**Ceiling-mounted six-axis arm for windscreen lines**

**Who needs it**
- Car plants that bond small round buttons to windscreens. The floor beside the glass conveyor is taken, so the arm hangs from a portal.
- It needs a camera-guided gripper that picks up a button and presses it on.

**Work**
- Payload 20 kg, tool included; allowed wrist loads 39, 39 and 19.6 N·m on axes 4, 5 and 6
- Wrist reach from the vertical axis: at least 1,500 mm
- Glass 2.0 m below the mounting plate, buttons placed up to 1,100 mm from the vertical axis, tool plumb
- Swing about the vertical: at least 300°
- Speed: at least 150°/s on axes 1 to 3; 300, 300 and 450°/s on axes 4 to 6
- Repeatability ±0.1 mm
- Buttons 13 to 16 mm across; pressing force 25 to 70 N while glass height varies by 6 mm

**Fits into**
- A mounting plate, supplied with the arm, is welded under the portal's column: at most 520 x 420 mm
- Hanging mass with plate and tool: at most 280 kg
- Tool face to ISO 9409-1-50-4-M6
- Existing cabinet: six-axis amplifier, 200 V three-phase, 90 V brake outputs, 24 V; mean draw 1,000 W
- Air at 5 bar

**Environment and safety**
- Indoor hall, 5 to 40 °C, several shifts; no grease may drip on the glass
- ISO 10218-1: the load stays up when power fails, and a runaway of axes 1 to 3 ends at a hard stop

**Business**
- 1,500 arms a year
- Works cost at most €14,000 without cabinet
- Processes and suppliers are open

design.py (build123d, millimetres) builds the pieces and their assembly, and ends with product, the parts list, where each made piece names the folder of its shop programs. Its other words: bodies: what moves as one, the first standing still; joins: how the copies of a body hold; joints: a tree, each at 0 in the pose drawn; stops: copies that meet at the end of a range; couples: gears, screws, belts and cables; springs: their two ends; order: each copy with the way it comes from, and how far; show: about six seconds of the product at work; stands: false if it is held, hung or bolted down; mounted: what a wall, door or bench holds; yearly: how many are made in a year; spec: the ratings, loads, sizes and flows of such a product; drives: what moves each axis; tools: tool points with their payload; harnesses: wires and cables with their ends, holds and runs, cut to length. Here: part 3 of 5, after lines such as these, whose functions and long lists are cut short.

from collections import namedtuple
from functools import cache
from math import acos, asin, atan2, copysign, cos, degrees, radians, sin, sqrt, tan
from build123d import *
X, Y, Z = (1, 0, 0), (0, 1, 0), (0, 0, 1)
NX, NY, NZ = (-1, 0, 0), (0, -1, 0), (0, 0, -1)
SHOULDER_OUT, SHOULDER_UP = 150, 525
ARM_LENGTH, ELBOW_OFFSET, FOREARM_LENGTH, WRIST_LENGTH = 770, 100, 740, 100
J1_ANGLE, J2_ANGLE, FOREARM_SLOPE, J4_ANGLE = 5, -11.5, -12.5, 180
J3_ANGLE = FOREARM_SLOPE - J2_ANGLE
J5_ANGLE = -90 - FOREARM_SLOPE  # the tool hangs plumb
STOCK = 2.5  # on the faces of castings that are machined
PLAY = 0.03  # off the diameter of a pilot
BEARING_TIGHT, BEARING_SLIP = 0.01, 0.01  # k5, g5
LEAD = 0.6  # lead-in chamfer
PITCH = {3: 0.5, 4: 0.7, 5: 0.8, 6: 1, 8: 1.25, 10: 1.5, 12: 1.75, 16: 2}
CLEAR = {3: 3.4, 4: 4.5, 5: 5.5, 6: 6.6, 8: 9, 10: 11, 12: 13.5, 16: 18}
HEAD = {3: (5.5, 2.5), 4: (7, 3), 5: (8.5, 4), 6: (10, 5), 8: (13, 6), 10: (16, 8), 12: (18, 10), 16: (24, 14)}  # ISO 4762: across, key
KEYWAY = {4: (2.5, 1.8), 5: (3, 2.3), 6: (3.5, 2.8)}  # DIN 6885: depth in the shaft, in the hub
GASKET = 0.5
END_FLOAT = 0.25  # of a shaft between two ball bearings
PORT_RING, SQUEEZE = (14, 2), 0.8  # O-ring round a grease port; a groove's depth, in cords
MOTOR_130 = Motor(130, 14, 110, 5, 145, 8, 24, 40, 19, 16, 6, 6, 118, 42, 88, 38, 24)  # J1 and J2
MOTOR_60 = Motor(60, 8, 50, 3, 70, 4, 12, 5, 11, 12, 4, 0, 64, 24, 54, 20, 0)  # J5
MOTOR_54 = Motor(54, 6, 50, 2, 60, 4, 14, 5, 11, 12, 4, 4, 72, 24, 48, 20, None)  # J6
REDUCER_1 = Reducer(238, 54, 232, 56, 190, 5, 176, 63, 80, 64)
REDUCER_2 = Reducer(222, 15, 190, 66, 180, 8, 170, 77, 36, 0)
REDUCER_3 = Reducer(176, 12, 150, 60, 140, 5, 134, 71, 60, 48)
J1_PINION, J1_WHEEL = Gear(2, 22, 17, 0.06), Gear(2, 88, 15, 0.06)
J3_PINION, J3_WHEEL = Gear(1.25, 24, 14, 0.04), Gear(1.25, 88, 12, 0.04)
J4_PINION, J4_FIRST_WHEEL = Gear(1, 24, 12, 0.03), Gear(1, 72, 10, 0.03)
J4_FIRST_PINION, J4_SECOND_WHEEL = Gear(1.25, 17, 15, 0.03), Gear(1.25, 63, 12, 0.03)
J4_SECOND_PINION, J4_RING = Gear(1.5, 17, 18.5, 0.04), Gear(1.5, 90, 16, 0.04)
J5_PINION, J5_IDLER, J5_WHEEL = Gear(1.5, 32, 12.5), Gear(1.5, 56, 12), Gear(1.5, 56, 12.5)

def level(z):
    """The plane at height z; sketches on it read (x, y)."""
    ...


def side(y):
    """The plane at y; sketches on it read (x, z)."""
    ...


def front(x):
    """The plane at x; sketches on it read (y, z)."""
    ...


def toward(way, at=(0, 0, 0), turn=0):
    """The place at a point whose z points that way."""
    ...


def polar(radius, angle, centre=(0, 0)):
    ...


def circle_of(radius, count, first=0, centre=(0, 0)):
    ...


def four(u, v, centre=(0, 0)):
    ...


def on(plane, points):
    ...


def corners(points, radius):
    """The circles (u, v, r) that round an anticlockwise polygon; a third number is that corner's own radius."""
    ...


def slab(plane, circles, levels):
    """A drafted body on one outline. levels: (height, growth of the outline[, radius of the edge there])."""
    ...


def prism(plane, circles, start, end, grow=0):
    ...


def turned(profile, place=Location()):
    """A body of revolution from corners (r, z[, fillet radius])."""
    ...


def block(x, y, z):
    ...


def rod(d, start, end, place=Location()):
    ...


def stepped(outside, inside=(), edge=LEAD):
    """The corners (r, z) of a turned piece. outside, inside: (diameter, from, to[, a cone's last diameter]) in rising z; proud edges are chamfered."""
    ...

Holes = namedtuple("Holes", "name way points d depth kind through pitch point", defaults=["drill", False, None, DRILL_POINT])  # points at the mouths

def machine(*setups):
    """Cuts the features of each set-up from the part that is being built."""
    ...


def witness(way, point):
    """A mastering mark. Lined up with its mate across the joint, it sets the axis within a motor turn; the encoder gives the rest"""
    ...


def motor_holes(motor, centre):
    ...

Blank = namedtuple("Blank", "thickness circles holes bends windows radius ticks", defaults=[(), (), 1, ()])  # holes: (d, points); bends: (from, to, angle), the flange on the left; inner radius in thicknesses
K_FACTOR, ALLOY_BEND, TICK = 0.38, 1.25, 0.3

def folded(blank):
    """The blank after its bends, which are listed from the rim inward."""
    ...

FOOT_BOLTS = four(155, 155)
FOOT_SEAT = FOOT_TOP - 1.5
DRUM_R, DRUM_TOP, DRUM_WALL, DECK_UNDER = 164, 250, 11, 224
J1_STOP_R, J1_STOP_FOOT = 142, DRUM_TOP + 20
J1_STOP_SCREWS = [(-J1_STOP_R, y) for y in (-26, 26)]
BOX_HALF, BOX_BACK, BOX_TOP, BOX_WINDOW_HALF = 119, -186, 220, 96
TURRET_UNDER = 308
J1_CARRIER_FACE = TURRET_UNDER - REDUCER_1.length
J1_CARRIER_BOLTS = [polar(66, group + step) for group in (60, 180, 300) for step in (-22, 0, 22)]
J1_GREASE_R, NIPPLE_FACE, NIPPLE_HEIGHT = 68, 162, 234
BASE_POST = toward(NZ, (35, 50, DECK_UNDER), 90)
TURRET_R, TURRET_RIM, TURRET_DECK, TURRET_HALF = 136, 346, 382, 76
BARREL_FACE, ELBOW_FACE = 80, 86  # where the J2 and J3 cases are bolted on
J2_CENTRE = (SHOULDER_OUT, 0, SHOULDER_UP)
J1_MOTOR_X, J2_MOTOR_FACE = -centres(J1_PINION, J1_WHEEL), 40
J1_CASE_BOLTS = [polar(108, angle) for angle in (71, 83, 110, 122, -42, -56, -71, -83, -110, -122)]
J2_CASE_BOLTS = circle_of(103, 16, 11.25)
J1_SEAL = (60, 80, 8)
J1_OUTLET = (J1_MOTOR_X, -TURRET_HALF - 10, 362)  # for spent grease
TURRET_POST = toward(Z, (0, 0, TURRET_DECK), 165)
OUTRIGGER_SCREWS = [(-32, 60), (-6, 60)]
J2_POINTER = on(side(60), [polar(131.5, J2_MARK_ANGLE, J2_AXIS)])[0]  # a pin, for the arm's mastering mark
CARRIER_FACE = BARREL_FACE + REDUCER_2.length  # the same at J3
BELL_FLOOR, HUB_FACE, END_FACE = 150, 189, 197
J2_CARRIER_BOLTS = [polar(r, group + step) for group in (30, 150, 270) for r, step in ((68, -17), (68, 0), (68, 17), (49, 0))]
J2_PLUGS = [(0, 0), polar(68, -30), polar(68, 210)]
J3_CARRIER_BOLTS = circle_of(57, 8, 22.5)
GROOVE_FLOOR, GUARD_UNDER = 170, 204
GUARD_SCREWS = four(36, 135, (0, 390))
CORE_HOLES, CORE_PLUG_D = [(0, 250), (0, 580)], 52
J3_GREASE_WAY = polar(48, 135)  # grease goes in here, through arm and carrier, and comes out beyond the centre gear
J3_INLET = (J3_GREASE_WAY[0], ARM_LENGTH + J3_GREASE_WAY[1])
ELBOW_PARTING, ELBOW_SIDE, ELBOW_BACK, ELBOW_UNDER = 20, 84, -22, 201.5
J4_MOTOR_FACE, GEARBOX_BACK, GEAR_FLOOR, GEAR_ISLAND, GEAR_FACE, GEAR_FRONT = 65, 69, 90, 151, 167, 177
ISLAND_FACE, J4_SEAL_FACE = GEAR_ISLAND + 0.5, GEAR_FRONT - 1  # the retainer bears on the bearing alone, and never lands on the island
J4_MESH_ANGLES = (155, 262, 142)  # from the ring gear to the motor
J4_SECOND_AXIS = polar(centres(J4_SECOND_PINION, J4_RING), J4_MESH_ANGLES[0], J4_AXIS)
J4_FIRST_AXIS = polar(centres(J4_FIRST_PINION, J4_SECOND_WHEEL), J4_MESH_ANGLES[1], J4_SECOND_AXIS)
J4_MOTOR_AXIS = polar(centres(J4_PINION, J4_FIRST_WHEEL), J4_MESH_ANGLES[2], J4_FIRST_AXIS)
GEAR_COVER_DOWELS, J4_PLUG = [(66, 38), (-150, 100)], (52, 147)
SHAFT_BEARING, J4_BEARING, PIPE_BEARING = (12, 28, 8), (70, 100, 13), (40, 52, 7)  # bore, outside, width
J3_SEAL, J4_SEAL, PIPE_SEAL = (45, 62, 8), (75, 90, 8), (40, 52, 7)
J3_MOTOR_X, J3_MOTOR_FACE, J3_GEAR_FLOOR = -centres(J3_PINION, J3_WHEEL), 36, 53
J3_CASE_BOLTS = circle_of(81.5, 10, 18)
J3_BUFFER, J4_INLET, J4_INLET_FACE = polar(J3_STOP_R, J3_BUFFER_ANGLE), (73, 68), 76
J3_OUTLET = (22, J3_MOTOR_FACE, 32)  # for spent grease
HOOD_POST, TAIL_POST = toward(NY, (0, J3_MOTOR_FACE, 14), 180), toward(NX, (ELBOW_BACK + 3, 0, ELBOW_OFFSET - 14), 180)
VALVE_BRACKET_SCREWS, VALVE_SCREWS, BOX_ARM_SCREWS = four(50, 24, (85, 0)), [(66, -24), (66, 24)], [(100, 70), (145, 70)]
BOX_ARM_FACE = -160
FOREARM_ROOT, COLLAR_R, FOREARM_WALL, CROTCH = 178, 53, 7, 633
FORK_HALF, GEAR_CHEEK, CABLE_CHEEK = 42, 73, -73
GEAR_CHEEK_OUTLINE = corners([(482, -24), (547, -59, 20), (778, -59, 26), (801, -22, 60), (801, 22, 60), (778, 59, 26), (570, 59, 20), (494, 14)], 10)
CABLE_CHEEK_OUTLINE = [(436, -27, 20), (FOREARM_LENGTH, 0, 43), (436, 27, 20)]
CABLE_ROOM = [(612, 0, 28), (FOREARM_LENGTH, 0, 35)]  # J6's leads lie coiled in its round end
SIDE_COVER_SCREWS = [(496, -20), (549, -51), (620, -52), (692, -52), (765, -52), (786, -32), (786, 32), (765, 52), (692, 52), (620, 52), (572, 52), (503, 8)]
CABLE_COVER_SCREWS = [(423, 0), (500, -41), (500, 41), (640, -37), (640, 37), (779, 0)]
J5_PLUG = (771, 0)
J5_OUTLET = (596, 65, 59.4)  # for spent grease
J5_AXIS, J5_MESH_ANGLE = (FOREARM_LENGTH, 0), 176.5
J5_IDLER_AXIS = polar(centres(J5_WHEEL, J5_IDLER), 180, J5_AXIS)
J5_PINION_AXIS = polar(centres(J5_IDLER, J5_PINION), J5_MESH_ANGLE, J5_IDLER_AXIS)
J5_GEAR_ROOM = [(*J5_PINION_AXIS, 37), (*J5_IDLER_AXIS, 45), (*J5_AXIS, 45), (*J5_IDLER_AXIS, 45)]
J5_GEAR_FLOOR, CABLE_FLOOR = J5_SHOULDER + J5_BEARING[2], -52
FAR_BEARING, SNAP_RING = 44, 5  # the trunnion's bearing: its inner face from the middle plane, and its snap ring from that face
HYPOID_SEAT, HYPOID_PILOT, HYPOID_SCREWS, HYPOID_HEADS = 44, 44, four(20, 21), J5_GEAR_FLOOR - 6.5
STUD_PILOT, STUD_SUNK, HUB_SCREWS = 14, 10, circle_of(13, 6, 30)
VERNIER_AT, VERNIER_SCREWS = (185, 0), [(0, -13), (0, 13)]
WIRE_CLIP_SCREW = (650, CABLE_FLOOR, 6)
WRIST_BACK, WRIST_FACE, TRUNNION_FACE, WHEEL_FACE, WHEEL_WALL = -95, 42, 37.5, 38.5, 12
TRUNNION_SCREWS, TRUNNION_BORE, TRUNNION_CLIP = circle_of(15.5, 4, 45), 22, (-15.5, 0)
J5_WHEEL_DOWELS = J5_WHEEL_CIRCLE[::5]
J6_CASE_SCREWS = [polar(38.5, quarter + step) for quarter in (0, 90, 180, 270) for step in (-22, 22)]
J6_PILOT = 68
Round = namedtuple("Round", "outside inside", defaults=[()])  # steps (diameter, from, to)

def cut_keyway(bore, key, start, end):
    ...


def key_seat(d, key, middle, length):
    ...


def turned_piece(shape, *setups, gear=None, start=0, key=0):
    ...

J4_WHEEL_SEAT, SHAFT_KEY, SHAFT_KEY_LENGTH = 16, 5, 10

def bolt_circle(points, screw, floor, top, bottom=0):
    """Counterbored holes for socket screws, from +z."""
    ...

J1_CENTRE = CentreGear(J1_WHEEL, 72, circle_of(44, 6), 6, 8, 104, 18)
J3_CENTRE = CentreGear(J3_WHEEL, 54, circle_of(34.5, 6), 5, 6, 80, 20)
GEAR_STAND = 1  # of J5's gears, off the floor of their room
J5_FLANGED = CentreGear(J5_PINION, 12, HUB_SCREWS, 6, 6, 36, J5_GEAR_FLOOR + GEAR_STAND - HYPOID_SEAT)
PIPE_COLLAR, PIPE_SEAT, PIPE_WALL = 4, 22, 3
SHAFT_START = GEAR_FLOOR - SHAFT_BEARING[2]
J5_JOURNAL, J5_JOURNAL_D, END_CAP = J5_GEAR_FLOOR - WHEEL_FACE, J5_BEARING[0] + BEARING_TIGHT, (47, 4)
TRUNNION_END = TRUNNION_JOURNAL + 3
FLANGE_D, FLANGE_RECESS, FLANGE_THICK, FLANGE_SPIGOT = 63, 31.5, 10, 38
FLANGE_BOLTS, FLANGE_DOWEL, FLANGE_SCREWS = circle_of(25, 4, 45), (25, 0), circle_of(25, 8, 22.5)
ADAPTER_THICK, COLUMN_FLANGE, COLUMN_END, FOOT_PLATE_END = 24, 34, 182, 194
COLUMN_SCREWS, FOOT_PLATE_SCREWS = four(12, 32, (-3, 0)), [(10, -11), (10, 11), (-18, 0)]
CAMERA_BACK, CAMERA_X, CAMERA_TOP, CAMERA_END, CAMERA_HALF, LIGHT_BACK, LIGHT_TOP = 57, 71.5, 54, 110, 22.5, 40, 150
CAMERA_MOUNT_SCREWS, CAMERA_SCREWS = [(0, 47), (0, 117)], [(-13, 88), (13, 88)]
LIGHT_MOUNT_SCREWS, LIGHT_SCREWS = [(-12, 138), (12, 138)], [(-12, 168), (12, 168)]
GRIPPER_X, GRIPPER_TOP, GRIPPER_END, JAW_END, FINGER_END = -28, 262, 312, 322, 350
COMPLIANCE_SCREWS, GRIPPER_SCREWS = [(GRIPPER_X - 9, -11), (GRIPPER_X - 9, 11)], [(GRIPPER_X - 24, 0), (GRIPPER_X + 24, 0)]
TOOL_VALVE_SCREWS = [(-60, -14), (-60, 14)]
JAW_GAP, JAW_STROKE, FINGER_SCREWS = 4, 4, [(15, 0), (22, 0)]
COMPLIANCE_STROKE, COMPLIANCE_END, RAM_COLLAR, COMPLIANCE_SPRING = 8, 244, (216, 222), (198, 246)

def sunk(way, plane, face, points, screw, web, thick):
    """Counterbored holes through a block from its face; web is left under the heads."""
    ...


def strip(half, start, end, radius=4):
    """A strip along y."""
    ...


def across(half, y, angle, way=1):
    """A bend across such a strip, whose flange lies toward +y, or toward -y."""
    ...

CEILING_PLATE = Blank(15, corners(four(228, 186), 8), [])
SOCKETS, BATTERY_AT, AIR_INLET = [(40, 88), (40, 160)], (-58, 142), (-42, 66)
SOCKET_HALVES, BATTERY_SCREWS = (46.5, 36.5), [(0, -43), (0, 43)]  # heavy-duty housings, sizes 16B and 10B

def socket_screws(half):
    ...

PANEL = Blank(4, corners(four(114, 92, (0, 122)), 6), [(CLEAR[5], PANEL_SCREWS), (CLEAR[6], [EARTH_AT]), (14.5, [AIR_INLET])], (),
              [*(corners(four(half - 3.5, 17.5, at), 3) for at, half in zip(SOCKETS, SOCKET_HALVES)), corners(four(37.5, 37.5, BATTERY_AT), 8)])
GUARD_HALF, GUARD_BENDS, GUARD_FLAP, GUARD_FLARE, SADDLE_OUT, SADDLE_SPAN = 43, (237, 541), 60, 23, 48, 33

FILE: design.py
GUARD = Blank(3, strip(GUARD_HALF, GUARD_BENDS[0] - GUARD_FLAP, GUARD_BENDS[1] + GUARD_FLAP), [(CLEAR[6], GUARD_SCREWS), (CLEAR[5], four(SADDLE_SPAN, (GUARD_BENDS[1] - GUARD_BENDS[0]) / 2 + SADDLE_OUT, (0, sum(GUARD_BENDS) / 2)))],
              [across(GUARD_HALF, GUARD_BENDS[1], -GUARD_FLARE), across(GUARD_HALF, GUARD_BENDS[0], -GUARD_FLARE, -1)])
BUNDLE = 29  # across the harness, where the saddles grip it
SADDLE_T = 2.5
BEND_GAIN = 3 * SADDLE_T - radians(90) * SADDLE_T * (1 + K_FACTOR)  # along the middle of the sheet, at a square bend
SADDLE_BENDS = [(BUNDLE + 1 + SADDLE_T - BEND_GAIN) / 2 + k * (BUNDLE - BEND_GAIN) for k in (0, 1)]
SADDLE_HOLE = SADDLE_SPAN + BUNDLE - 2 * BEND_GAIN
SADDLE = Blank(SADDLE_T, strip(8, -SADDLE_BENDS[1] - 25, SADDLE_BENDS[1] + 25, 3), [(CLEAR[5], circle_of(SADDLE_HOLE, 2, 90))], [across(8, way * y, angle, way) for y, angle in zip(SADDLE_BENDS[::-1], (-90, 90)) for way in (1, -1)])
OUTRIGGER_CLAMP, OUTRIGGER_TURN, OUTRIGGER_DROOP = (-87, 141), 120, 28  # its end droops, so that the arm bottoms the J2 buffer before it meets the saddle
*OUTRIGGER_END, BEND_FROM, BEND_TO = [polar(v, OUTRIGGER_TURN + 90, polar(u, OUTRIGGER_TURN, OUTRIGGER_CLAMP)) for u, v in ((-44, -46), (11, -46), (11, 46), (-44, 46), (-38, 46), (-38, -46))]
OUTRIGGER = Blank(5, corners([(6, 50), (6, 92), *OUTRIGGER_END, (-42, 80), (-42, 50)], 5),
                  [(CLEAR[6], OUTRIGGER_SCREWS), (CLEAR[5], circle_of(SADDLE_SPAN, 2, OUTRIGGER_TURN + 90, OUTRIGGER_CLAMP))], [(BEND_FROM, BEND_TO, -OUTRIGGER_DROOP)])
SIDE_COVER = Blank(6, GEAR_CHEEK_OUTLINE, [])
SIDE_COVER_HOLES = [*sunk(NZ, level, 0, SIDE_COVER_SCREWS, 4, 2.5, 6), Holes("grease plug", NZ, on(level(0), [J5_PLUG]), 8, 6, "tap", True, 1)]
CABLE_COVER = Blank(3, CABLE_CHEEK_OUTLINE, [(CLEAR[4], CABLE_COVER_SCREWS)])
J5_GASKET = Blank(GASKET, GEAR_CHEEK_OUTLINE, [(CLEAR[4], SIDE_COVER_SCREWS)], (), [J5_GEAR_ROOM])
CABLE_GASKET = Blank(GASKET, CABLE_CHEEK_OUTLINE, CABLE_COVER.holes, (), [[(436, -30.5, 5), CABLE_ROOM[1], (436, 30.5, 5)]])
CONDUIT_HOLE, VALVE_TAB, SILENCER_SCREWS = 40.5, 312, [(234, 76), (260, 84)]
VALVE_BRACKET = Blank(5, corners([(24, -40), (VALVE_TAB + 93, -40), (VALVE_TAB + 93, 42), (VALVE_TAB - 12, 42), (VALVE_TAB - 12, 98), (190, 140), (190, 42), (24, 42)], 3),
                      [(CLEAR[6], VALVE_BRACKET_SCREWS), (CONDUIT_HOLE, [(VALVE_TAB + 53, 0)]), (CLEAR[5], VALVE_SCREWS + SILENCER_SCREWS)], [((VALVE_TAB, 42), (VALVE_TAB, -40), 90), ((190, 54), (VALVE_TAB - 12, 54), 90)], (), ALLOY_BEND)
JUNCTION_AT, JUNCTION_SCREWS = (412, 68), [(388, 68), (436, 68)]
BOX_ARM = Blank(5, corners([(86, 104), (86, 22), (450, 22), (450, 104)], 4), [(CLEAR[6], BOX_ARM_SCREWS), (CLEAR[5], JUNCTION_SCREWS)], [((450, 47), (86, 47), 90)],
                [[(198, y, 2.6), (202, y, 2.6)] for y in (79, 93)], ALLOY_BEND)
CONDUIT_BEND, CONDUIT_OUT = 46, 44
CONDUIT_BRACKET = Blank(3, corners([(24, 23), (24, CONDUIT_BEND + 80), (-56, CONDUIT_BEND + 80), (-56, 23)], 5), [(CLEAR[6], COLUMN_SCREWS[1:3]), (CONDUIT_HOLE, [(-16, CONDUIT_BEND + CONDUIT_OUT)])], [((-56, CONDUIT_BEND), (24, CONDUIT_BEND), 55)])


def make_sheet(blank, *setups):
    with BuildPart() as sheet:
        add(folded(blank))
        machine(*setups)
    return sheet.part


def on_flange(blank, bend, point):
    """Where a point of the flat's underside comes to lie after that bend."""
    start, end, angle = blank.bends[bend]
    t, line = blank.thickness, Pos(start) * Rot(0, 0, degrees(atan2(end[1] - start[1], end[0] - start[0])))
    half, hinge = radians(abs(angle)) * t * (blank.radius + K_FACTOR) / 2, t * (1 + blank.radius if angle > 0 else -blank.radius)
    return line * Pos(0, -half, hinge) * Rot(angle, 0, 0) * Pos(0, -half, -hinge) * line.inverse() * Pos(point)


# ================================================================ bought parts
def tapped(way, points, d, depth):
    return Holes("thread", way, points, d, depth, "tap", True)


def threads(*setups):
    """The tapped holes among some features, as the product lists them."""
    return [{"male": False, "d": f.d, "pitch": f.pitch or PITCH[f.d], "from": list(p), "to": list(Vector(p) - Vector(f.way) * f.depth)}
            for setup in setups for f in setup if isinstance(f, Holes) and f.kind == "tap" for p in f.points]


def thread(d, pitch, start, end, male=True):
    return [{"male": male, "d": d, "pitch": pitch, "from": [0, 0, start], "to": [0, 0, end]}]


def hexagon(flats, start, end):
    return Solid.extrude(Face(Wire.make_polygon(on(level(start), circle_of(flats / sqrt(3), 6)))), (0, 0, end - start))


def rounded_block(x, y, z, radius):
    return prism(level, corners([(x[1], y[0]), (x[1], y[1]), (x[0], y[1]), (x[0], y[0])], radius), *z)


@cache
def make_screw(d, length):
    head, key = HEAD[d]
    with BuildPart() as screw:
        add(turned([(0, -length), (0.44 * d, -length), (d / 2, 0.06 * d - length), (d / 2, 0), (head / 2, 0), (head / 2, 0.9 * d), (head / 2 - 0.09 * d, d), (0, d)]))
        add(hexagon(key, 0.45 * d, d), mode=Mode.SUBTRACT)
    return screw.part


@cache
def make_washer(bore, outside, thick):
    return turned([(bore / 2, 0), (outside / 2, 0), (outside / 2, thick), (bore / 2, thick)])


@cache
def make_dowel(length, d=6):
    return turned(stepped([(d, 0, length)], edge=d / 10))


def make_set_screw():
    return turned(stepped([(4, -4, 0)], edge=0.45)) - hexagon(2, -1.5, 0)


@cache
def make_key(key, length):
    """It lies along z, with its underside on x = 0."""
    return prism(front, [(0, s * (length - key) / 2, key / 2) for s in (-1, 1)], 0, key)


@cache
def make_o_ring(bore, cord):
    with BuildPart() as ring:
        Torus((bore + cord) / 2, cord / 2)
    return ring.part


def cut_groove(ring, face, way):
    """An O-ring's groove in a face that looks along +z or -z."""
    bore, cord = ring
    floor = face - way * SQUEEZE * cord
    add(turned([(bore / 2 - 0.15 * cord, face), (bore / 2 + 1.15 * cord, face), (bore / 2 + 1.15 * cord, floor), (bore / 2 - 0.15 * cord, floor)]), mode=Mode.SUBTRACT)


def in_groove(ring, face, way):
    return Pos(0, 0, face - way * (SQUEEZE - 0.5) * ring[1])


@cache
def make_lip_seal(d, outside, width):
    """Its air side lies on z = 0."""
    r, room = d / 2, (outside - d) / 2
    case = [(r + a * room, b * width) for a, b in ((0.93, 0), (1, 0.1), (1, 0.9), (0.93, 1), (0.76, 1), (0.72, 0.28))]
    return turned(case + [(r + a * width, b * width) for a, b in ((0.3, 0.28), (0.36, 0.88), (0.23, 0.95), (0, 0.72), (0.22, 0))])


@cache
def make_inner_ring(d, outside, width):
    """With its row of balls or rollers as one ridge."""
    r, middle, row = d / 2 + 0.16 * (outside - d), (d + outside) / 4, 0.22 * width
    return turned([(d / 2, 0.3), (d / 2 + 0.3, 0), (r, 0), (r, width / 2 - row), (middle, width / 2 - row), (middle + row, width / 2), (middle, width / 2 + row), (r, width / 2 + row), (r, width), (d / 2 + 0.3, width), (d / 2, width - 0.3)])


@cache
def make_outer_ring(d, outside, width):
    r, middle, row = d / 2 + 0.16 * (outside - d) + 0.3, (d + outside) / 4, 0.22 * width + 0.03
    land = outside / 2 - 0.16 * (outside - d)
    half = [(middle, width / 2 - row), (r, width / 2 - row), (r, 0.4), (land, 0.4), (land, 0), (outside / 2 - 0.3, 0), (outside / 2, 0.3)]
    return turned([(middle + row, width / 2), *half, *[(x, width - z) for x, z in half[::-1]]])


def make_snap_ring_outer():
    return make_outer_ring(*PIPE_BEARING) + (rod(54.8, SNAP_RING, SNAP_RING + 0.85) - rod(PIPE_BEARING[1] - 1, 0, PIPE_BEARING[2]))


def make_end_cap():
    return turned(stepped([(END_CAP[0], 0, END_CAP[1])], edge=0.4)) - rod(END_CAP[0] - 3, 0, END_CAP[1] - 1.2)


# ---------------------------------------------------------------- servo motors: the flange's face is z = 0, the shaft points to +z, the sockets to +x
LEAD_OUT = 21  # floor of the pocket in which the J6 motor's own leads leave it


def motor_ring(motor):
    return (motor.pilot + 4, 2) if motor.square > 100 else (motor.pilot + 2, 1.5)


def key_length(motor):
    return 14 if motor.key > 5 else 10


def motor_sockets(motor):
    """The mouths of the power socket and the encoder's socket."""
    out, back = motor.square / 2 + (12 if motor.socket else 7), motor.stator + motor.brake
    return (out, 0, motor.brake / 2 - back), (out, 0, -back - motor.encoder / 2)


def add_socket(motor, mouth, start):
    if motor.socket:
        add(rod(motor.socket, start, mouth[0], toward(X, (0, 0, mouth[2]))))
        add(toward(NX, mouth) * (rod(motor.socket - 4, 0, 10) - rod(motor.socket - 9, 0, 10)), mode=Mode.SUBTRACT)
    elif motor.socket == 0:
        add(block((start, mouth[0]), (-8, 8), (mouth[2] - 6, mouth[2] + 6)))
        add(block((mouth[0] - 6, mouth[0]), (-6.7, 6.7), (mouth[2] - 3.7, mouth[2] + 3.7)), mode=Mode.SUBTRACT)


def motor_section(motor):
    """The square frame, with its corners cut back for the screws."""
    a = motor.square / 2
    b = (motor.pcd / 2 - HEAD[motor.screw][0] / 2 - 1) * sqrt(2) - a
    return corners([(a, -b), (a, b), (b, a), (-b, a), (-a, b), (-a, -b), (-b, -a), (b, -a)], 3)


@cache
def make_stator(motor):
    with BuildPart() as stator:
        add(prism(level, corners(four(motor.square / 2, motor.square / 2), 0.1 * motor.square), -motor.flange, 0))
        add(prism(level, motor_section(motor), -motor.stator, -motor.flange))
        add(turned(stepped([(motor.pilot - PLAY, -1, motor.pilot_l)])))
        add([rod(motor.shaft + 0.06, -motor.stator, motor.pilot_l), rod(0.55 * motor.square + 1, 9 - motor.stator, -motor.flange - 3)], mode=Mode.SUBTRACT)
        machine([Holes("screws", Z, on(level(0), motor_holes(motor, (0, 0))), CLEAR[motor.screw], motor.flange, through=True)])
        if motor.socket:
            cut_groove(motor_ring(motor), 0, 1)
        if motor.socket is None:
            add(block((-motor.square, -LEAD_OUT), (-6, 6), (-45, -18)), mode=Mode.SUBTRACT)
    return stator.part


def rotor_holes(motor):
    return [tapped(Z, [(0, 0, motor.shoulder + motor.seat_l)], motor.end_screw, 3 * motor.end_screw)] if motor.end_screw else []


@cache
def make_rotor(motor):
    tail, magnets = -motor.stator - motor.brake - 8, (10 - motor.stator, -motor.flange - 4)
    disc = -motor.stator - motor.brake / 2
    with BuildPart() as rotor:
        add([rod(motor.shaft, tail, motor.shoulder), rod(0.55 * motor.square, *magnets), rod(0.65 * motor.square, disc - 2, disc + 2), rod(0.6 * motor.encoder_d, tail, tail + 2)])
        add(turned(stepped([(motor.seat - BEARING_SLIP, motor.shoulder - 1, motor.shoulder + motor.seat_l)])))
        machine([key_seat(motor.seat, motor.key, motor.shoulder + motor.seat_l / 2, key_length(motor))], rotor_holes(motor))
    return rotor.part


@cache
def make_brake(motor):
    back, disc = -motor.stator - motor.brake, -motor.stator - motor.brake / 2
    with BuildPart() as brake:
        add(prism(level, motor_section(motor), back, -motor.stator, -0.5))
        add([rod(motor.shaft + 2, back, -motor.stator), rod(0.65 * motor.square + 2, disc - 2.2, disc + 2.2)], mode=Mode.SUBTRACT)
        add_socket(motor, motor_sockets(motor)[0], motor.square / 2 - 2)
    return brake.part


@cache
def make_encoder(motor):
    face, r = -motor.stator - motor.brake, motor.encoder_d / 2
    with BuildPart() as encoder:
        add(turned([(0, face - motor.encoder), (r - 1, face - motor.encoder, 5), (r, face), (r - 7, face), (r - 7, face - 10), (0, face - 10)]))
        add_socket(motor, motor_sockets(motor)[1], r - 5)
    return encoder.part


def on_seat(motor):
    return Pos(0, 0, motor.shoulder)


def in_key_seat(motor):
    return Pos(motor.seat / 2 - KEYWAY[motor.key][0], 0, motor.shoulder + motor.seat_l / 2)


# ---------------------------------------------------------------- cycloidal reducers: the case's mounting face is z = 0, the carrier looks to +z
def flipped(points):
    return [(u, -v) for u, v in points]

CASE_HOLES = {
    REDUCER_1: [tapped(NZ, on(level(0), flipped(J1_CASE_BOLTS)), 10, 22)],
    REDUCER_2: [Holes("bolts", NZ, on(level(0), J2_CASE_BOLTS), CLEAR[8], REDUCER_2.flange, through=True)],
    REDUCER_3: [Holes("bolts", NZ, on(level(0), J3_CASE_BOLTS), CLEAR[6], REDUCER_3.flange, through=True)],
}
CARRIER_HOLES = {
    REDUCER_1: [tapped(Z, on(level(REDUCER_1.length), J1_CARRIER_BOLTS), 12, 24), Holes("grease way", Z, [(J1_GREASE_R, 0, REDUCER_1.length)], 6, 70, through=True)],
    REDUCER_2: [tapped(Z, on(level(REDUCER_2.length), flipped(J2_CARRIER_BOLTS)), 10, 22), Holes("grease ways", Z, on(level(REDUCER_2.length), flipped(J2_PLUGS)), 12, 90, through=True)],
    REDUCER_3: [tapped(Z, on(level(REDUCER_3.length), J3_CARRIER_BOLTS), 10, 20), Holes("grease way", Z, on(level(REDUCER_3.length), flipped([J3_GREASE_WAY])), 6, 80, through=True)],
}
CARRIER_PIPE = {REDUCER_1: J1_SEAL[0], REDUCER_3: J3_SEAL[0]}
INPUT_DEEP, J2_INPUT_WEB = 34, 23


def case_ring(reducer):
    return reducer.spigot_d + 4, 2


def carrier_ring(reducer):
    return reducer.carrier_d - 14, 2


def bearing_line(reducer, gap):
    """Where case and carrier meet: two rows of angular-contact balls, and the seal's land."""
    r, neck = reducer.spigot_d / 2 - 10 + gap, reducer.body - 16 - gap
    rows = [p for z in (6, neck + gap - 8) for p in ((r, z - 4), (r + 4, z), (r, z + 4))]
    return [(r, -reducer.spigot + (0 if gap else 1)), *rows, (r, neck), (reducer.carrier_d / 2 - PLAY / 2 + gap, neck)]


def make_case(reducer):
    outside = stepped([(reducer.spigot_d - PLAY, -reducer.spigot, 0), (reducer.flange_d, 0, reducer.flange), (reducer.body_d, reducer.flange, reducer.body)])[:-2]
    inside = bearing_line(reducer, 0.06)
    with BuildPart() as case:
        add(turned([*outside, (inside[-1][0], reducer.body), *inside[::-1]]))
        cut_groove(case_ring(reducer), 0, -1)
        machine(CASE_HOLES[reducer])
    return case.part


def make_carrier(reducer):
    outside, end = bearing_line(reducer, 0), reducer.length
    with BuildPart() as carrier:
        add(turned([(0, outside[0][1]), *outside, (outside[-1][0], end - LEAD), (outside[-1][0] - LEAD, end), (0, end)]))
        add(rod(reducer.input_d + 0.1, -10, INPUT_DEEP + 0.1), mode=Mode.SUBTRACT)
        if pipe := CARRIER_PIPE.get(reducer):
            add([rod(pipe + 2, 0, end), rod(pipe + 9, end - PIPE_COLLAR, end), rod(reducer.input_d + 8.1, 7.9, 16.1)], mode=Mode.SUBTRACT)
        if reducer != REDUCER_3:
            cut_groove(carrier_ring(reducer), end, 1)
        machine(CARRIER_HOLES[reducer])
    return carrier.part


def sleeve_holes(centre):
    return [tapped(NZ, on(level(-centre.stand), centre.screws), centre.screw, 12)]


def make_input_sleeve(reducer, centre):
    steps = [(centre.bore - PLAY, -centre.stand - 6, -centre.stand), (centre.flange, -centre.stand, 12 - centre.stand), (reducer.input_d, 12 - centre.stand, 8), (reducer.input_d + 8, 8, 16), (reducer.input_d, 16, INPUT_DEEP)]
    return turned_piece(Round(steps, [(reducer.bore, steps[0][1], INPUT_DEEP)]), sleeve_holes(centre))


def input_gear(motor, d, length, *setups):
    """A reducer's input, bored and keyed for the motor's shaft."""
    with BuildPart() as gear:
        add(turned(stepped([(d, 0, length)])))
        add(rod(motor.seat, 0, motor.seat_l + 1), mode=Mode.SUBTRACT)
        cut_keyway(motor.seat, motor.key, 0, motor.seat_l + 1)
        machine(*setups)
    return gear.part


def make_j2_input():
    return input_gear(MOTOR_130, REDUCER_2.input_d, INPUT_DEEP, bolt_circle([(0, 0)], MOTOR_130.end_screw, J2_INPUT_WEB, INPUT_DEEP))


# ---------------------------------------------------------------- J5's gearbox, about its output on y; J6's strain wave unit, from the wrist body's face
# The input's pinion passes the output's axis by the offset, on a hypoid wheel of 48; that turns the sun of a planetary stage behind the flange.
HYPOID_FACE, HYPOID_INPUT_Y, HYPOID_OFFSET, HYPOID_BACK, HYPOID_CLIP = -48, 8, 8, -22, (-16, 4)
HYPOID_INPUT = toward(X, (HYPOID_FACE, HYPOID_INPUT_Y, -HYPOID_OFFSET), 180)
HYPOID_FLANGE, HUB_D, SET_SCREW = HYPOID_SEAT + J5_FLANGED.stand, 20, 6
HYPOID_PORT = (HYPOID_FACE + MOTOR_60.shoulder + SET_SCREW, HYPOID_INPUT_Y, -HYPOID_OFFSET - MOTOR_60.square / 2)  # a key reaches the hub's set screw here
HYPOID_HOLES = [
    tapped(Y, on(side(HYPOID_SEAT), HYPOID_SCREWS), 6, 14),
    tapped(NX, on(front(HYPOID_FACE), motor_holes(MOTOR_60, (HYPOID_INPUT_Y, -HYPOID_OFFSET))), 4, 10),
    tapped(NY, on(side(HYPOID_BACK), [HYPOID_CLIP]), 4, 10),
    tapped(NZ, [HYPOID_PORT], 8, 21)._replace(pitch=1),
]
HYPOID_OUTPUT_HOLES = [tapped(Z, on(level(HYPOID_FLANGE), HUB_SCREWS), 6, 12)]
HYPOID_INPUT_HOLES = [tapped(Y, [(0, HUB_D / 2, SET_SCREW)], 4, 5.5)]


def hypoid_output(gap=0):
    return [(12 + gap, -16 - gap, 22 - gap), (44 + gap, 22 - gap, 30 + gap), (J5_FLANGED.flange + gap, 30 + gap, HYPOID_FLANGE), (J5_FLANGED.bore - BEARING_SLIP, HYPOID_FLANGE, HYPOID_FLANGE + 5)]


def make_hypoid_case():
    with BuildPart() as case:
        add(prism(side, corners([(HYPOID_FACE, HYPOID_PORT[2], 1), (28, HYPOID_PORT[2]), (28, 30), (HYPOID_FACE, 30, 1)], 6), HYPOID_BACK, HYPOID_SEAT - 4.5))
        add(prism(side, corners(four(28, 30), 17.5), HYPOID_SEAT - 4.5, HYPOID_SEAT))
        add(turned(stepped([(HYPOID_PILOT - BEARING_SLIP, HYPOID_SEAT - 1, HYPOID_SEAT + 12)]), toward(Y)))
        add([rod(MOTOR_60.pilot, 0, 3.5, HYPOID_INPUT), rod(HUB_D + 0.1, 0, 19.1, HYPOID_INPUT), rod(12.1, 0, 41.1, HYPOID_INPUT)], mode=Mode.SUBTRACT)
        add([rod(*step, toward(Y)) for step in hypoid_output(0.06)], mode=Mode.SUBTRACT)
        machine(HYPOID_HOLES)
    return case.part


def make_hypoid_output():
    return turned_piece(Round(hypoid_output()), HYPOID_OUTPUT_HOLES)


def make_hypoid_input():
    return input_gear(MOTOR_60, HUB_D, 14, HYPOID_INPUT_HOLES) + rod(12, 14, 36)


WAVE_SPIGOT, WAVE_HUB, WAVE_WEB, WAVE_LENGTH, WAVE_OUTPUT = 4, 17, 26, 46, WRIST_LENGTH - WRIST_FACE - FLANGE_THICK
WAVE_CASE_HOLES = [tapped(NZ, on(level(-WAVE_SPIGOT), motor_holes(MOTOR_54, (0, 0))), 4, 10), *bolt_circle(J6_CASE_SCREWS, 4, WAVE_WEB, WAVE_LENGTH), witness(NY, (0, -44, WAVE_LENGTH - 3))]
WAVE_OUTPUT_HOLES = [tapped(Z, on(level(WAVE_OUTPUT), FLANGE_SCREWS), 4, 10), Holes("dowel", Z, on(level(WAVE_OUTPUT), [FLANGE_DOWEL]), 6.02, 6.5, "ream")]


def make_wave_case():
    outside = stepped([(J6_PILOT - PLAY, -WAVE_SPIGOT, 0), (88, 0, WAVE_LENGTH)])[:-2]
    with BuildPart() as case:
        add(turned([*outside, (30.06, WAVE_LENGTH), (30.06, 41), (33.06, 38), (30.06, 35), (30.06, 30), (26, 30), (26, 0), (MOTOR_54.pilot / 2, 0), (MOTOR_54.pilot / 2, -WAVE_SPIGOT)]))
        add(block((1 - FORK_HALF, FORK_HALF - 1), (-50, 50), (-10, 50)), mode=Mode.INTERSECT)
        machine(WAVE_CASE_HOLES)
    return case.part


def make_flexspline():
    """With the output hub and its row of crossed rollers."""
    hub = [(30, 30.5), (30, 35), (33, 38), (30, 41), (30, WAVE_OUTPUT), (FLANGE_SPIGOT / 2, WAVE_OUTPUT), (FLANGE_SPIGOT / 2, WAVE_OUTPUT - 3.5), (0, WAVE_OUTPUT - 3.5)]
    with BuildPart() as cup:
        add(turned([(0, 28), (24.9, 28), (24.9, 2), (25.7, 2), (25.7, 30.5), *hub]))
        machine(WAVE_OUTPUT_HOLES)
    return cup.part


def make_wave_generator():
    """It is screwed to the motor's shaft, and goes in through the motor's pilot."""
    return input_gear(MOTOR_54, 49.7, 14) + rod(18, 14, WAVE_HUB) - rod(CLEAR[MOTOR_54.end_screw], 0, WAVE_HUB)


# ---------------------------------------------------------------- fittings; the face that they stand on is z = 0
def make_eye_bolt():
    with BuildPart() as bolt:
        add(turned([(0, -17), (5, -17), (5, 0), (12.5, 0), (12.5, 3.6), (3, 8), (0, 8)]))
        with Locations(Location((0, 0, 23), (90, 0, 0))):
            Torus(17.5, 5)
    return bolt.part


@cache
def make_grease_nipple():
    with BuildPart() as nipple:
        add(turned([(0, -5.5), (5, -5.5), (5, 0), (3, 0), (3, 3), (2.45, 4.4), (2.45, 5.8), (3.25, 6.8), (3.25, 7.9), (1.6, 10.5), (0, 10.5)]))
        add(hexagon(11, 0, 3))
    return nipple.part


@cache
def make_screw_plug():
    return turned([(0, -8), (5, -8), (5, 0), (7, 0), (7, 3), (0, 3)]) - hexagon(5, -2, 3)


@cache
def make_taper_plug():
    return turned(stepped([(8, -8, 0)])) - hexagon(4, -4, 0)


NUTS = {5: (8, 4.7, 6.2), 14: (21, 7, 7), 16: (24, 14.8, 14.8)}  # across flats, height of the thread, with the nylon insert


@cache
def make_nut(d):
    flats, high, top = NUTS[d]
    r, corner, edge = flats / 2 - 0.05, 0.58 * flats, 0.065 * flats
    with BuildPart() as nut:
        add(hexagon(flats, 0, high))
        add(turned([(d / 2, 0), (r, 0), (corner, edge), (corner, high - edge), (r, high), (d / 2, high)]), mode=Mode.INTERSECT)
        if top > high:
            add(turned([(d / 2, high), (0.47 * flats, high), (0.4 * flats, top), (d / 2, top)]))
    return nut.part


@cache
def make_core_plug():
    r = CORE_PLUG_D / 2 + 0.08
    return turned([(0, 0), (r, 0, 2), (r, 6), (r - 1.2, 6), (r - 1.2, 1.2), (0, 1.2)])


def make_j5_scale():
    """A strip on the nose of the gear cheek, with a tick at each second degree."""
    cheek, cut, face = (slab(side, GEAR_CHEEK_OUTLINE, [(0, 1.5 + grow), (GEAR_CHEEK + STOCK, grow)]) for grow in (0, 0.3, 0.5))
    with BuildPart() as scale:
        add((face & block((790, 810), (49, 56), (-17, 17))) - cheek)
        add([block((790, 810), (49, 52), (z - 0.15, z + 0.15)) - cut for z in (polar(61.5, 2 * k)[1] for k in range(-5, 6))], mode=Mode.SUBTRACT)
    return scale.part


SOCKET_FLANGE, SOCKET_HEIGHT, SOCKET_INSERT, HOOD_HEIGHT = 4, 26, 14, 68
PEG_D, PEG_IN, SOCKET_PEG, HOOD_PEG = 4, 12, 16, 6  # for the locking clips: from the housing's end, and above each foot


def pegs(half, z):
    return [rod(PEG_D, -24.5, 24.5, toward(Y, (s * (half - PEG_IN), 0, z))) for s in (-1, 1)]


def make_panel_socket(half):
    with BuildPart() as socket:
        add([rounded_block((-half - 10, half + 10), (-21.5, 21.5), (0, SOCKET_FLANGE), 4), rounded_block((-half, half), (-21, 21), (0, SOCKET_HEIGHT), 5)])
        add([rounded_block((4.5 - half, half - 4.5), (-17, 17), (-SOCKET_INSERT, 0), 3), *pegs(half, SOCKET_PEG)])
        add(rounded_block((6.5 - half, half - 6.5), (-15, 15), (SOCKET_HEIGHT - 12.5, SOCKET_HEIGHT), 3), mode=Mode.SUBTRACT)
        machine([Holes("screws", Z, on(level(SOCKET_FLANGE), socket_screws(half)), CLEAR[4], SOCKET_FLANGE, through=True)])
    return socket.part


def make_hood(half):
    with BuildPart() as hood:
        add(slab(level, corners(four(half, 21.5), 8), [(0, 0), (44, -3, 4)]))
        add([rounded_block((6.5 - half, half - 6.5), (-15, 15), (-11, 0), 3), hexagon(27, 44, 58), rod(22, 58, HOOD_HEIGHT), *pegs(half, HOOD_PEG)])
    return hood.part


@cache
def make_locking_clip():
    with BuildPart() as clip:
        add(rounded_block((-9, PEG_IN + 3.5), (-23.5, 23.5), (SOCKET_PEG - 6, SOCKET_HEIGHT + HOOD_PEG + 6), 3))
        add([rounded_block((-12, PEG_IN + 2), (-22, 22), (0, 50), 1.5), block((-12, -4), (-25, 25), (0, 50))], mode=Mode.SUBTRACT)
        add([prism(side, [(-8, z, PEG_D / 2), (0, z, PEG_D / 2)], -25, 25) for z in (SOCKET_PEG, SOCKET_HEIGHT + HOOD_PEG)], mode=Mode.SUBTRACT)
    return clip.part


def make_battery_case():
    with BuildPart() as case:
        add([rounded_block((-37, 37), (-37, 37), (-58, 14), 8), rounded_block((-41, 41), (-49, 49), (0, SOCKET_FLANGE), 6), rod(16, 14, 20)])
        machine([Holes("screws", Z, on(level(SOCKET_FLANGE), BATTERY_SCREWS), CLEAR[4], SOCKET_FLANGE, through=True)])
    return case.part


def make_air_bulkhead():
    return hexagon(17, 0, 5) + rod(14, -16, 18) - rod(5, -16, 18)


@cache
def make_air_fitting():
    return hexagon(10, 0, 6) + rod(9, 6, 15) + rod(5, -4, 0) - rod(2.5, -4, 15)


@cache
def make_wire_clip(d):
    """Its screw stands on z, and the wires pass along x."""
    loop = toward(X, (0, -clip_reach(d), d / 2 + 1.5))
    return block((-5, 5), (-clip_reach(d), 5), (0, 2.5)) + rod(d + 2.6, -5, 5, loop) - rod(d, -5, 5, loop) - rod(CLEAR[4], 0, 3)


def clip_reach(d):
    return d / 2 + 7


FITTING_LENGTH = 46


@cache
def make_conduit_fitting():
    body = turned([(16, -12), (20, -12), (20, 0), (27, 0), (31, 4), (31, 32, 3), (27, 36), (27, FITTING_LENGTH), (19.5, FITTING_LENGTH), (19.5, 14), (16, 14)])
    return body - (rod(70, 0, 22) - hexagon(55, 0, 22))


@cache
def make_lock_nut():
    return hexagon(46, 0, 5) - rod(40, 0, 5)


VALVE_TOP, VALVE_WEB = ELBOW_UNDER + VALVE_BRACKET.thickness, 6


def make_valve_block():
    with BuildPart() as valves:
        add(rounded_block((52, 186), (-36, 46), (VALVE_TOP, VALVE_TOP + 34), 3))
        add([block((x, x + 17), (-34, 44), (VALVE_TOP + 34, VALVE_TOP + 80)) for x in (132, 151)])
        add([rod(13, VALVE_TOP, VALVE_TOP + 8, Pos(at)) for at in VALVE_BRACKET_SCREWS], mode=Mode.SUBTRACT)
        machine(sunk(Z, level, VALVE_TOP + 34, VALVE_SCREWS, 5, VALVE_WEB, 34))
    return valves.part


SILENCER_HOLES = [tapped(NZ, on(level(0), SILENCER_SCREWS), 5, 9)]


def make_silencer():
    """It lies inside the bracket's flap, and is drawn on the flap's flat."""
    with BuildPart() as silencer:
        add(rounded_block((186, 272), (63, 92), (0, 18), 2))
        machine(SILENCER_HOLES)
    return silencer.part


def make_valve_node():
    return slab(level, corners(four(25, 40, (101, 8)), 5), [(VALVE_TOP + 34, 0), (VALVE_TOP + 100, -2, 2)])


JUNCTION_HOLES = [tapped(NY, on(side(BOX_ARM_FACE), JUNCTION_SCREWS), 5, 10)]


def make_junction_box():
    outline = corners(four(38, 32, JUNCTION_AT), 6)
    with BuildPart() as box:
        add([prism(side, outline, BOX_ARM_FACE, BOX_ARM_FACE + 36), prism(side, outline, BOX_ARM_FACE + 36, BOX_ARM_FACE + 37, -1)])
        add(slab(side, outline, [(BOX_ARM_FACE + 37, 0), (BOX_ARM_FACE + 50, -1, 3)]))
        machine(JUNCTION_HOLES)
    return box.part


CAMERA_HOLES = [tapped(NX, on(front(CAMERA_BACK), CAMERA_SCREWS), 4, 8), Holes("C-mount", Z, [(CAMERA_X, 0, CAMERA_END)], 25.4, 6, "tap", True, 0.794)]
LIGHT_HOLES = [tapped(NX, on(front(LIGHT_BACK), LIGHT_SCREWS), 4, 8)]
COMPLIANCE_HOLES = [tapped(NZ, on(level(FOOT_PLATE_END), COMPLIANCE_SCREWS), 5, 10)]
SENSOR_SOCKET = (GRIPPER_X - 27, 14, 216)
GRIPPER_PORTS = [(GRIPPER_X + x, GRIPPER_TOP + 22) for x in (-14, 14)]
GRIPPER_HOLES = [tapped(NZ, on(level(GRIPPER_TOP), GRIPPER_SCREWS), 4, 10), tapped(Y, on(side(16), GRIPPER_PORTS), 5, 6)]
JAW_HOLES = [tapped(Z, on(level(JAW_END), FINGER_SCREWS), 3, 8)]


def case_screws(way, plane, points):
    """The heads of the screws that close a bought unit."""
    return [rod(4, -1, 0.8, head) - head * hexagon(1.5, 0, 1) for head in row(Location(), way, plane, points)]


def make_camera():
    with BuildPart() as camera:
        add(rounded_block((CAMERA_BACK, 2 * CAMERA_X - CAMERA_BACK), (-CAMERA_HALF, CAMERA_HALF), (CAMERA_TOP, CAMERA_END), 1.5))
        add(case_screws(X, front(2 * CAMERA_X - CAMERA_BACK), four(17, 23, (0, 82))))
        add(turned(stepped([(11, -1, 3), (9, 3, 8)], [(6.5, -1, 8)]), toward(NZ, (CAMERA_X, 13, CAMERA_TOP))))  # its trigger socket, which stays free
        add(block((CAMERA_X - 3, CAMERA_X + 3), (-12, 0), (CAMERA_TOP, CAMERA_TOP + 7)), mode=Mode.SUBTRACT)
        machine(CAMERA_HOLES)
    return camera.part


def make_camera_plug():
    return block((-3.02, 3.02), (-6, 6), (-6, 0)) + slab(level, corners(four(6, 9), 4), [(0, 0), (20, -0.5), (26, -2)]) + rod(7.5, 26, 36)


def make_lens():
    return turned(stepped([(25.4, -4, 0), (28, 0, 16), (33, 16, 24), (30, 24, 29), (33, 29, 38)]))


def make_ring_light():
    with BuildPart() as light:
        add(rounded_block((LIGHT_BACK, 2 * CAMERA_X - LIGHT_BACK), (-30, 30), (LIGHT_TOP, COLUMN_END + 2), 3))
        add(case_screws(NZ, level(LIGHT_TOP), four(27, 25.5, (CAMERA_X, 0))))
        add(turned([(0, LIGHT_TOP), (18, LIGHT_TOP), (18, COLUMN_END - 6), (26, COLUMN_END + 2), (0, COLUMN_END + 2)], Pos(CAMERA_X, 0)), mode=Mode.SUBTRACT)
        machine(LIGHT_HOLES)
    return light.part


def ram_shape(gap=0):
    """The ram, whose two flats keep it from turning, and the collar that ends its stroke."""
    top, axis = RAM_COLLAR[0] - COMPLIANCE_STROKE * bool(gap), Pos(GRIPPER_X, 0)
    return [rod(33 + gap, top, RAM_COLLAR[1], axis), rod(30 + gap, top, GRIPPER_TOP - 5, axis) & block((-60, 0), (-13 - gap / 2, 13 + gap / 2), (0, GRIPPER_TOP))]


def make_compliance_case():
    with BuildPart() as unit:
        add(turned(stepped([(39, FOOT_PLATE_END, COMPLIANCE_END)]), Pos(GRIPPER_X, 0)))
        add([*ram_shape(0.06), rod(15, *COMPLIANCE_SPRING, Pos(GRIPPER_X, 0))], mode=Mode.SUBTRACT)
        machine(COMPLIANCE_HOLES)
    return unit.part


def make_compliance_ram():
    with BuildPart() as ram:
        add([*ram_shape(), rounded_block((GRIPPER_X - 30, GRIPPER_X + 30), (-16, 16), (GRIPPER_TOP - 6, GRIPPER_TOP), 4)])
        add(rod(15, *COMPLIANCE_SPRING, Pos(GRIPPER_X, 0)), mode=Mode.SUBTRACT)
        machine([Holes("gripper", Z, on(level(GRIPPER_TOP), GRIPPER_SCREWS), CLEAR[4], 6, through=True)])
    return ram.part


def make_stroke_sensor():
    with BuildPart() as sensor:
        add(rounded_block((GRIPPER_X - 36, GRIPPER_X - 10), (-14, SENSOR_SOCKET[1]), (207, 238), 2))
        add([rod(39, 200, 240, Pos(GRIPPER_X, 0)), rod(8, -7, 0, toward(Y, SENSOR_SOCKET))], mode=Mode.SUBTRACT)
    return sensor.part


def make_tool_valve():
    with BuildPart() as valve:
        add([rounded_block((-72, -48), (-9, 9), (126, COLUMN_END), 2), rounded_block((-72, -48), (-20, 20), (COLUMN_END - 6, COLUMN_END), 2)])
        add([turned(stepped([(7, -1, 7), (12, 7, 16)]), toward(NX, (-72, 0, z))) for z in (140, 164)])  # its two knobs
        machine([Holes("screws", Z, on(level(COLUMN_END), TOOL_VALVE_SCREWS), CLEAR[4], 6, through=True)])
    return valve.part


def jaw_guide(start, end, gap=0):
    return [block((start, end), (-9 - gap, 9 + gap), (GRIPPER_END - 9 - gap, GRIPPER_END - 4 + gap)), block((start, end), (-6 - gap, 6 + gap), (GRIPPER_END - 5, JAW_END))]


def make_gripper_body():
    with BuildPart() as gripper:
        add(rounded_block((GRIPPER_X - 33, GRIPPER_X + 33), (-16, 16), (GRIPPER_TOP, GRIPPER_END), 3))
        add(prism(front, [(y, GRIPPER_TOP + 22, 7) for y in (-5, 5)], GRIPPER_X + 32, GRIPPER_X + 33), mode=Mode.SUBTRACT)  # the sunk lid of its cylinder
        for s in (-1, 1):
            add(jaw_guide(*sorted((GRIPPER_X + s * JAW_GAP, GRIPPER_X + s * (26 + JAW_STROKE))), 0.03), mode=Mode.SUBTRACT)
        machine(GRIPPER_HOLES)
    return gripper.part


@cache
def make_jaw():
    with BuildPart() as jaw:
        add(jaw_guide(JAW_GAP, 26))
        machine(JAW_HOLES)
    return jaw.part


# ================================================================ places
UPPER_ARM_DROP = ARM_LENGTH * cos(radians(J2_ANGLE))
FOREARM_DROP = ELBOW_OFFSET * cos(radians(FOREARM_SLOPE)) - FOREARM_LENGTH * sin(radians(FOREARM_SLOPE))
CEILING = SHOULDER_UP + UPPER_ARM_DROP + FOREARM_DROP + WRIST_LENGTH + FINGER_END  # z = 0 is the glass under the fingers
BASE = Pos(0, 0, CEILING) * Rot(180, 0, 0)
TURRET = BASE * Rot(0, 0, J1_ANGLE)
ARM = TURRET * Pos(J2_CENTRE) * Rot(0, J2_ANGLE, 0)
ELBOW = ARM * Pos(0, 0, ARM_LENGTH) * Rot(0, J3_ANGLE, 0)
FOREARM = ELBOW * Pos(0, 0, ELBOW_OFFSET)
WRIST = FOREARM * Pos(FOREARM_LENGTH, 0, 0) * Rot(0, J5_ANGLE, 0)
TOOL = WRIST * Pos(WRIST_LENGTH, 0, 0) * Rot(0, 90, 0)


def meshing(turn, driver, follower, line):
    """The turn at which a gear meshes with one that stands at that turn; line is the way from that one to this."""
    return line + 180 + (180 + (line - turn) * driver.teeth) / follower.teeth


def spun(angle):
    return Rot(0, 0, angle)


def up(z):
    return Pos(0, 0, z)


FLIP = Rot(180, 0, 0)
J1_CASE, J1_CARRIER = TURRET * toward(NZ, (0, 0, TURRET_UNDER)), BASE * toward(NZ, (0, 0, TURRET_UNDER))
J2_CASE, J2_CARRIER = TURRET * toward(Y, J2_CENTRE) * up(BARREL_FACE), ARM * toward(Y, (0, BARREL_FACE, 0))
J3_CASE, J3_CARRIER = ELBOW * toward(Y, (0, ELBOW_FACE, 0)), ARM * toward(Y, (0, ELBOW_FACE, ARM_LENGTH))
J1_GEAR, J3_GEAR = J1_CASE * up(-J1_CENTRE.stand) * FLIP, J3_CASE * up(-J3_CENTRE.stand) * FLIP
HYPOID, J6_CASE = FOREARM * Pos(J5_PINION_AXIS[0], 0, J5_PINION_AXIS[1]), WRIST * toward(X, (WRIST_FACE, 0, 0))
J1_MOTOR = TURRET * toward(NZ, (J1_MOTOR_X, 0, TURRET_DECK), 90)
J2_MOTOR = TURRET * toward(Y, J2_CENTRE, 180) * up(J2_MOTOR_FACE)
J3_MOTOR = ELBOW * toward(Y, (J3_MOTOR_X, J3_MOTOR_FACE, 0))
J4_MOTOR = ELBOW * toward(X, (J4_MOTOR_FACE, *J4_MOTOR_AXIS), 90)
J5_MOTOR = HYPOID * HYPOID_INPUT
J6_MOTOR = J6_CASE * up(-WAVE_SPIGOT)
J4_SECOND_TURN = meshing(0, J4_RING, J4_SECOND_PINION, J4_MESH_ANGLES[0])
J4_FIRST_TURN = meshing(J4_SECOND_TURN, J4_SECOND_WHEEL, J4_FIRST_PINION, J4_MESH_ANGLES[1])
J1_ROTOR = J1_MOTOR * spun(meshing(0, J1_WHEEL, J1_PINION, 180) - 90)
J3_ROTOR = J3_MOTOR * spun(meshing(0, J3_WHEEL, J3_PINION, 180))
J4_ROTOR = J4_MOTOR * spun(meshing(J4_FIRST_TURN, J4_FIRST_WHEEL, J4_PINION, J4_MESH_ANGLES[2]) - 90)
FIRST_SHAFT = ELBOW * toward(X, (SHAFT_START, *J4_FIRST_AXIS), J4_FIRST_TURN)
SECOND_SHAFT = ELBOW * toward(X, (SHAFT_START, *J4_SECOND_AXIS), J4_SECOND_TURN)
SHAFT_BEARINGS = [shaft * up(z) for shaft in (FIRST_SHAFT, SECOND_SHAFT) for z in (0, ISLAND_FACE + END_FLOAT - SHAFT_START)]
SHAFT_KEY_AT = Pos(J4_WHEEL_SEAT / 2 - KEYWAY[SHAFT_KEY][0], 0, -6)
J4_LINE, J5_LEFT, J5_RIGHT = FOREARM * toward(X), WRIST * toward(Y), WRIST * toward(NY)
STUD_SEAT, IDLER_TURN = FOREARM * toward(Y, *on(side(J5_GEAR_FLOOR), [J5_IDLER_AXIS])), meshing(J5_ANGLE, J5_WHEEL, J5_IDLER, 180)
IDLER = STUD_SEAT * up(GEAR_STAND) * spun(IDLER_TURN)
HYPOID_OUTPUT = HYPOID * toward(Y, turn=meshing(IDLER_TURN, J5_IDLER, J5_PINION, -J5_MESH_ANGLE))
VERNIER_SEAT = FOREARM * toward(Y, *on(side(COLLAR_R + 0.5), [VERNIER_AT]))
VALVE_FLAP = ELBOW * up(ELBOW_UNDER) * on_flange(VALVE_BRACKET, 1, (0, 0))
PANEL_FACE = BASE * front(BOX_BACK - PANEL.thickness).location
GUARD_FACE = ARM * side(GUARD_UNDER + GUARD.thickness).location
SIDE_COVER_FACE = FOREARM * side(GEAR_CHEEK + GASKET + SIDE_COVER.thickness).location
SADDLE_SEATS = [  # z runs from the plate's face into the plate, x along the harness
    TURRET * up(TURRET_DECK) * on_flange(OUTRIGGER, 0, (*OUTRIGGER_CLAMP, OUTRIGGER.thickness)) * spun(OUTRIGGER_TURN) * FLIP,
    GUARD_FACE * on_flange(GUARD, 1, (0, GUARD_BENDS[0] - SADDLE_OUT, GUARD.thickness)) * spun(90) * FLIP,
    GUARD_FACE * on_flange(GUARD, 0, (0, GUARD_BENDS[1] + SADDLE_OUT, GUARD.thickness)) * spun(90) * FLIP,
]
SADDLE_SCREWS = circle_of(SADDLE_SPAN, 2, 90)
SADDLE_HEADS = [SADDLE_SEATS[0] * up(-SADDLE_T) * FLIP, *[seat * up(GUARD.thickness) for seat in SADDLE_SEATS[1:]]]
SADDLE_NUTS = [SADDLE_SEATS[0] * up(OUTRIGGER.thickness), *[seat * up(-SADDLE_T) * FLIP for seat in SADDLE_SEATS[1:]]]
POSTS = [BASE * BASE_POST, TURRET * TURRET_POST, ELBOW * TAIL_POST, ELBOW * HOOD_POST]
CONDUIT_ENDS = [
    ELBOW * up(ELBOW_UNDER) * on_flange(VALVE_BRACKET, 0, VALVE_BRACKET.holes[1][1][0]) * FLIP,
    TOOL * up(COLUMN_FLANGE) * on_flange(CONDUIT_BRACKET, 0, CONDUIT_BRACKET.holes[1][1][0]) * FLIP,
]
LARGE_CLIP, SMALL_CLIP = 11, 6
WIRE_CLIPS = [HYPOID * toward(NY, (HYPOID_CLIP[0], HYPOID_BACK, HYPOID_CLIP[1]), 90), FOREARM * toward(NY, WIRE_CLIP_SCREW, 180), J5_RIGHT * Pos(*TRUNNION_CLIP, TRUNNION_FACE + TRUNNION_END) * spun(-90)]
JAWS = [TOOL * Pos(GRIPPER_X, 0) * spun(angle) for angle in (0, 180)]
WASHERS = {4: (4.3, 14, 1.5), 5: (5.3, 20, 2), 6: (6.4, 26, 2), 10: (10.5, 18, 1.6), 16: (17, 30, 3)}


def on_panel(point):
    return PANEL_FACE * Pos(point) * FLIP


def row(frame, way, plane, points):
    return [frame * toward(way, point) for point in on(plane, points)]

def motor_screws(body, place, motor, length):
    return Screws(body, motor.screw, length, row(place, NZ, level(-motor.flange), motor_holes(motor, (0, 0))))


def end_screw(body, rotor, motor, pinion, length):
    return Screws(body, motor.end_screw, length, [rotor * up(motor.shoulder + pinion.width + WASHERS[motor.end_screw][2])])


GREASE_PLUGS = row(ARM, Y, side(HUB_FACE), J2_PLUGS) + row(ELBOW, X, front(GEAR_FRONT), [J4_PLUG])
GREASE_NIPPLES = [BASE * toward(X, (NIPPLE_FACE, 0, NIPPLE_HEIGHT)), *row(ELBOW, Y, side(J4_INLET_FACE), [J4_INLET])]
TAPER_PLUGS = [TURRET * toward(NY, J1_OUTLET), ELBOW * toward(NY, J3_OUTLET), *row(ARM, Y, side(END_FACE), [J3_INLET]), FOREARM * toward(Z, J5_OUTLET) * up(-0.5),
               *row(SIDE_COVER_FACE, NZ, level(-2), [J5_PLUG]), HYPOID * toward(NZ, HYPOID_PORT)]
FOOT_WASHERS = row(BASE, Z, level(FOOT_SEAT), FOOT_BOLTS) + row(BASE, NZ, level(-CEILING_PLATE.thickness), FOOT_BOLTS)
J2_WASHERS, J3_WASHERS = row(ARM, Y, side(HUB_FACE), J2_CARRIER_BOLTS), row(ARM * up(ARM_LENGTH), Y, side(END_FACE), J3_CARRIER_BOLTS)
SHORT_DOWELS = [*row(ELBOW, X, front(GEAR_FACE - 10), GEAR_COVER_DOWELS), *row(J5_LEFT, Z, level(WHEEL_FACE - 8), J5_WHEEL_DOWELS), TURRET * toward(X, J2_POINTER) * up(-11)]
LOCKING_CLIPS = [on_panel(at) * spun(angle) * Pos(half - PEG_IN, 0) for at, half in zip(SOCKETS, SOCKET_HALVES) for angle in (0, 180)]
PORT_RINGS = row(BASE, NZ, level(J1_CARRIER_FACE), [(J1_GREASE_R, 0)]) + row(ARM, Y, side(CARRIER_FACE), [*J2_PLUGS, J3_INLET])

# The foot's screws are class 10.9 and zinc-flake coated, in nuts of class 10; all others are 12.9, and all are set with threadlocker.
# The M6 screws are tightened to 12 N m (10 kN); those of J4's retainer and of the idler stud to 8 N m.
# The J4 gear cover, ring gear, spindle, J5 gearbox and J6 motor lie metal on metal; their faces and screws, and the taper plugs, are wetted with anaerobic sealant.
# Neither is drawn, nor is the grease
Screws = namedtuple("Screws", "body d length places")
SCREWS = {
    "foot": Screws("base", 16, 70, [seat * up(WASHERS[16][2]) for seat in FOOT_WASHERS[:4]]),
    "J1 stop": Screws("base", 12, 35, row(BASE, Z, level(J1_STOP_FOOT), J1_STOP_SCREWS)),
    "J1 carrier": Screws("base", 12, 40, row(BASE, NZ, level(DECK_UNDER), J1_CARRIER_BOLTS)),
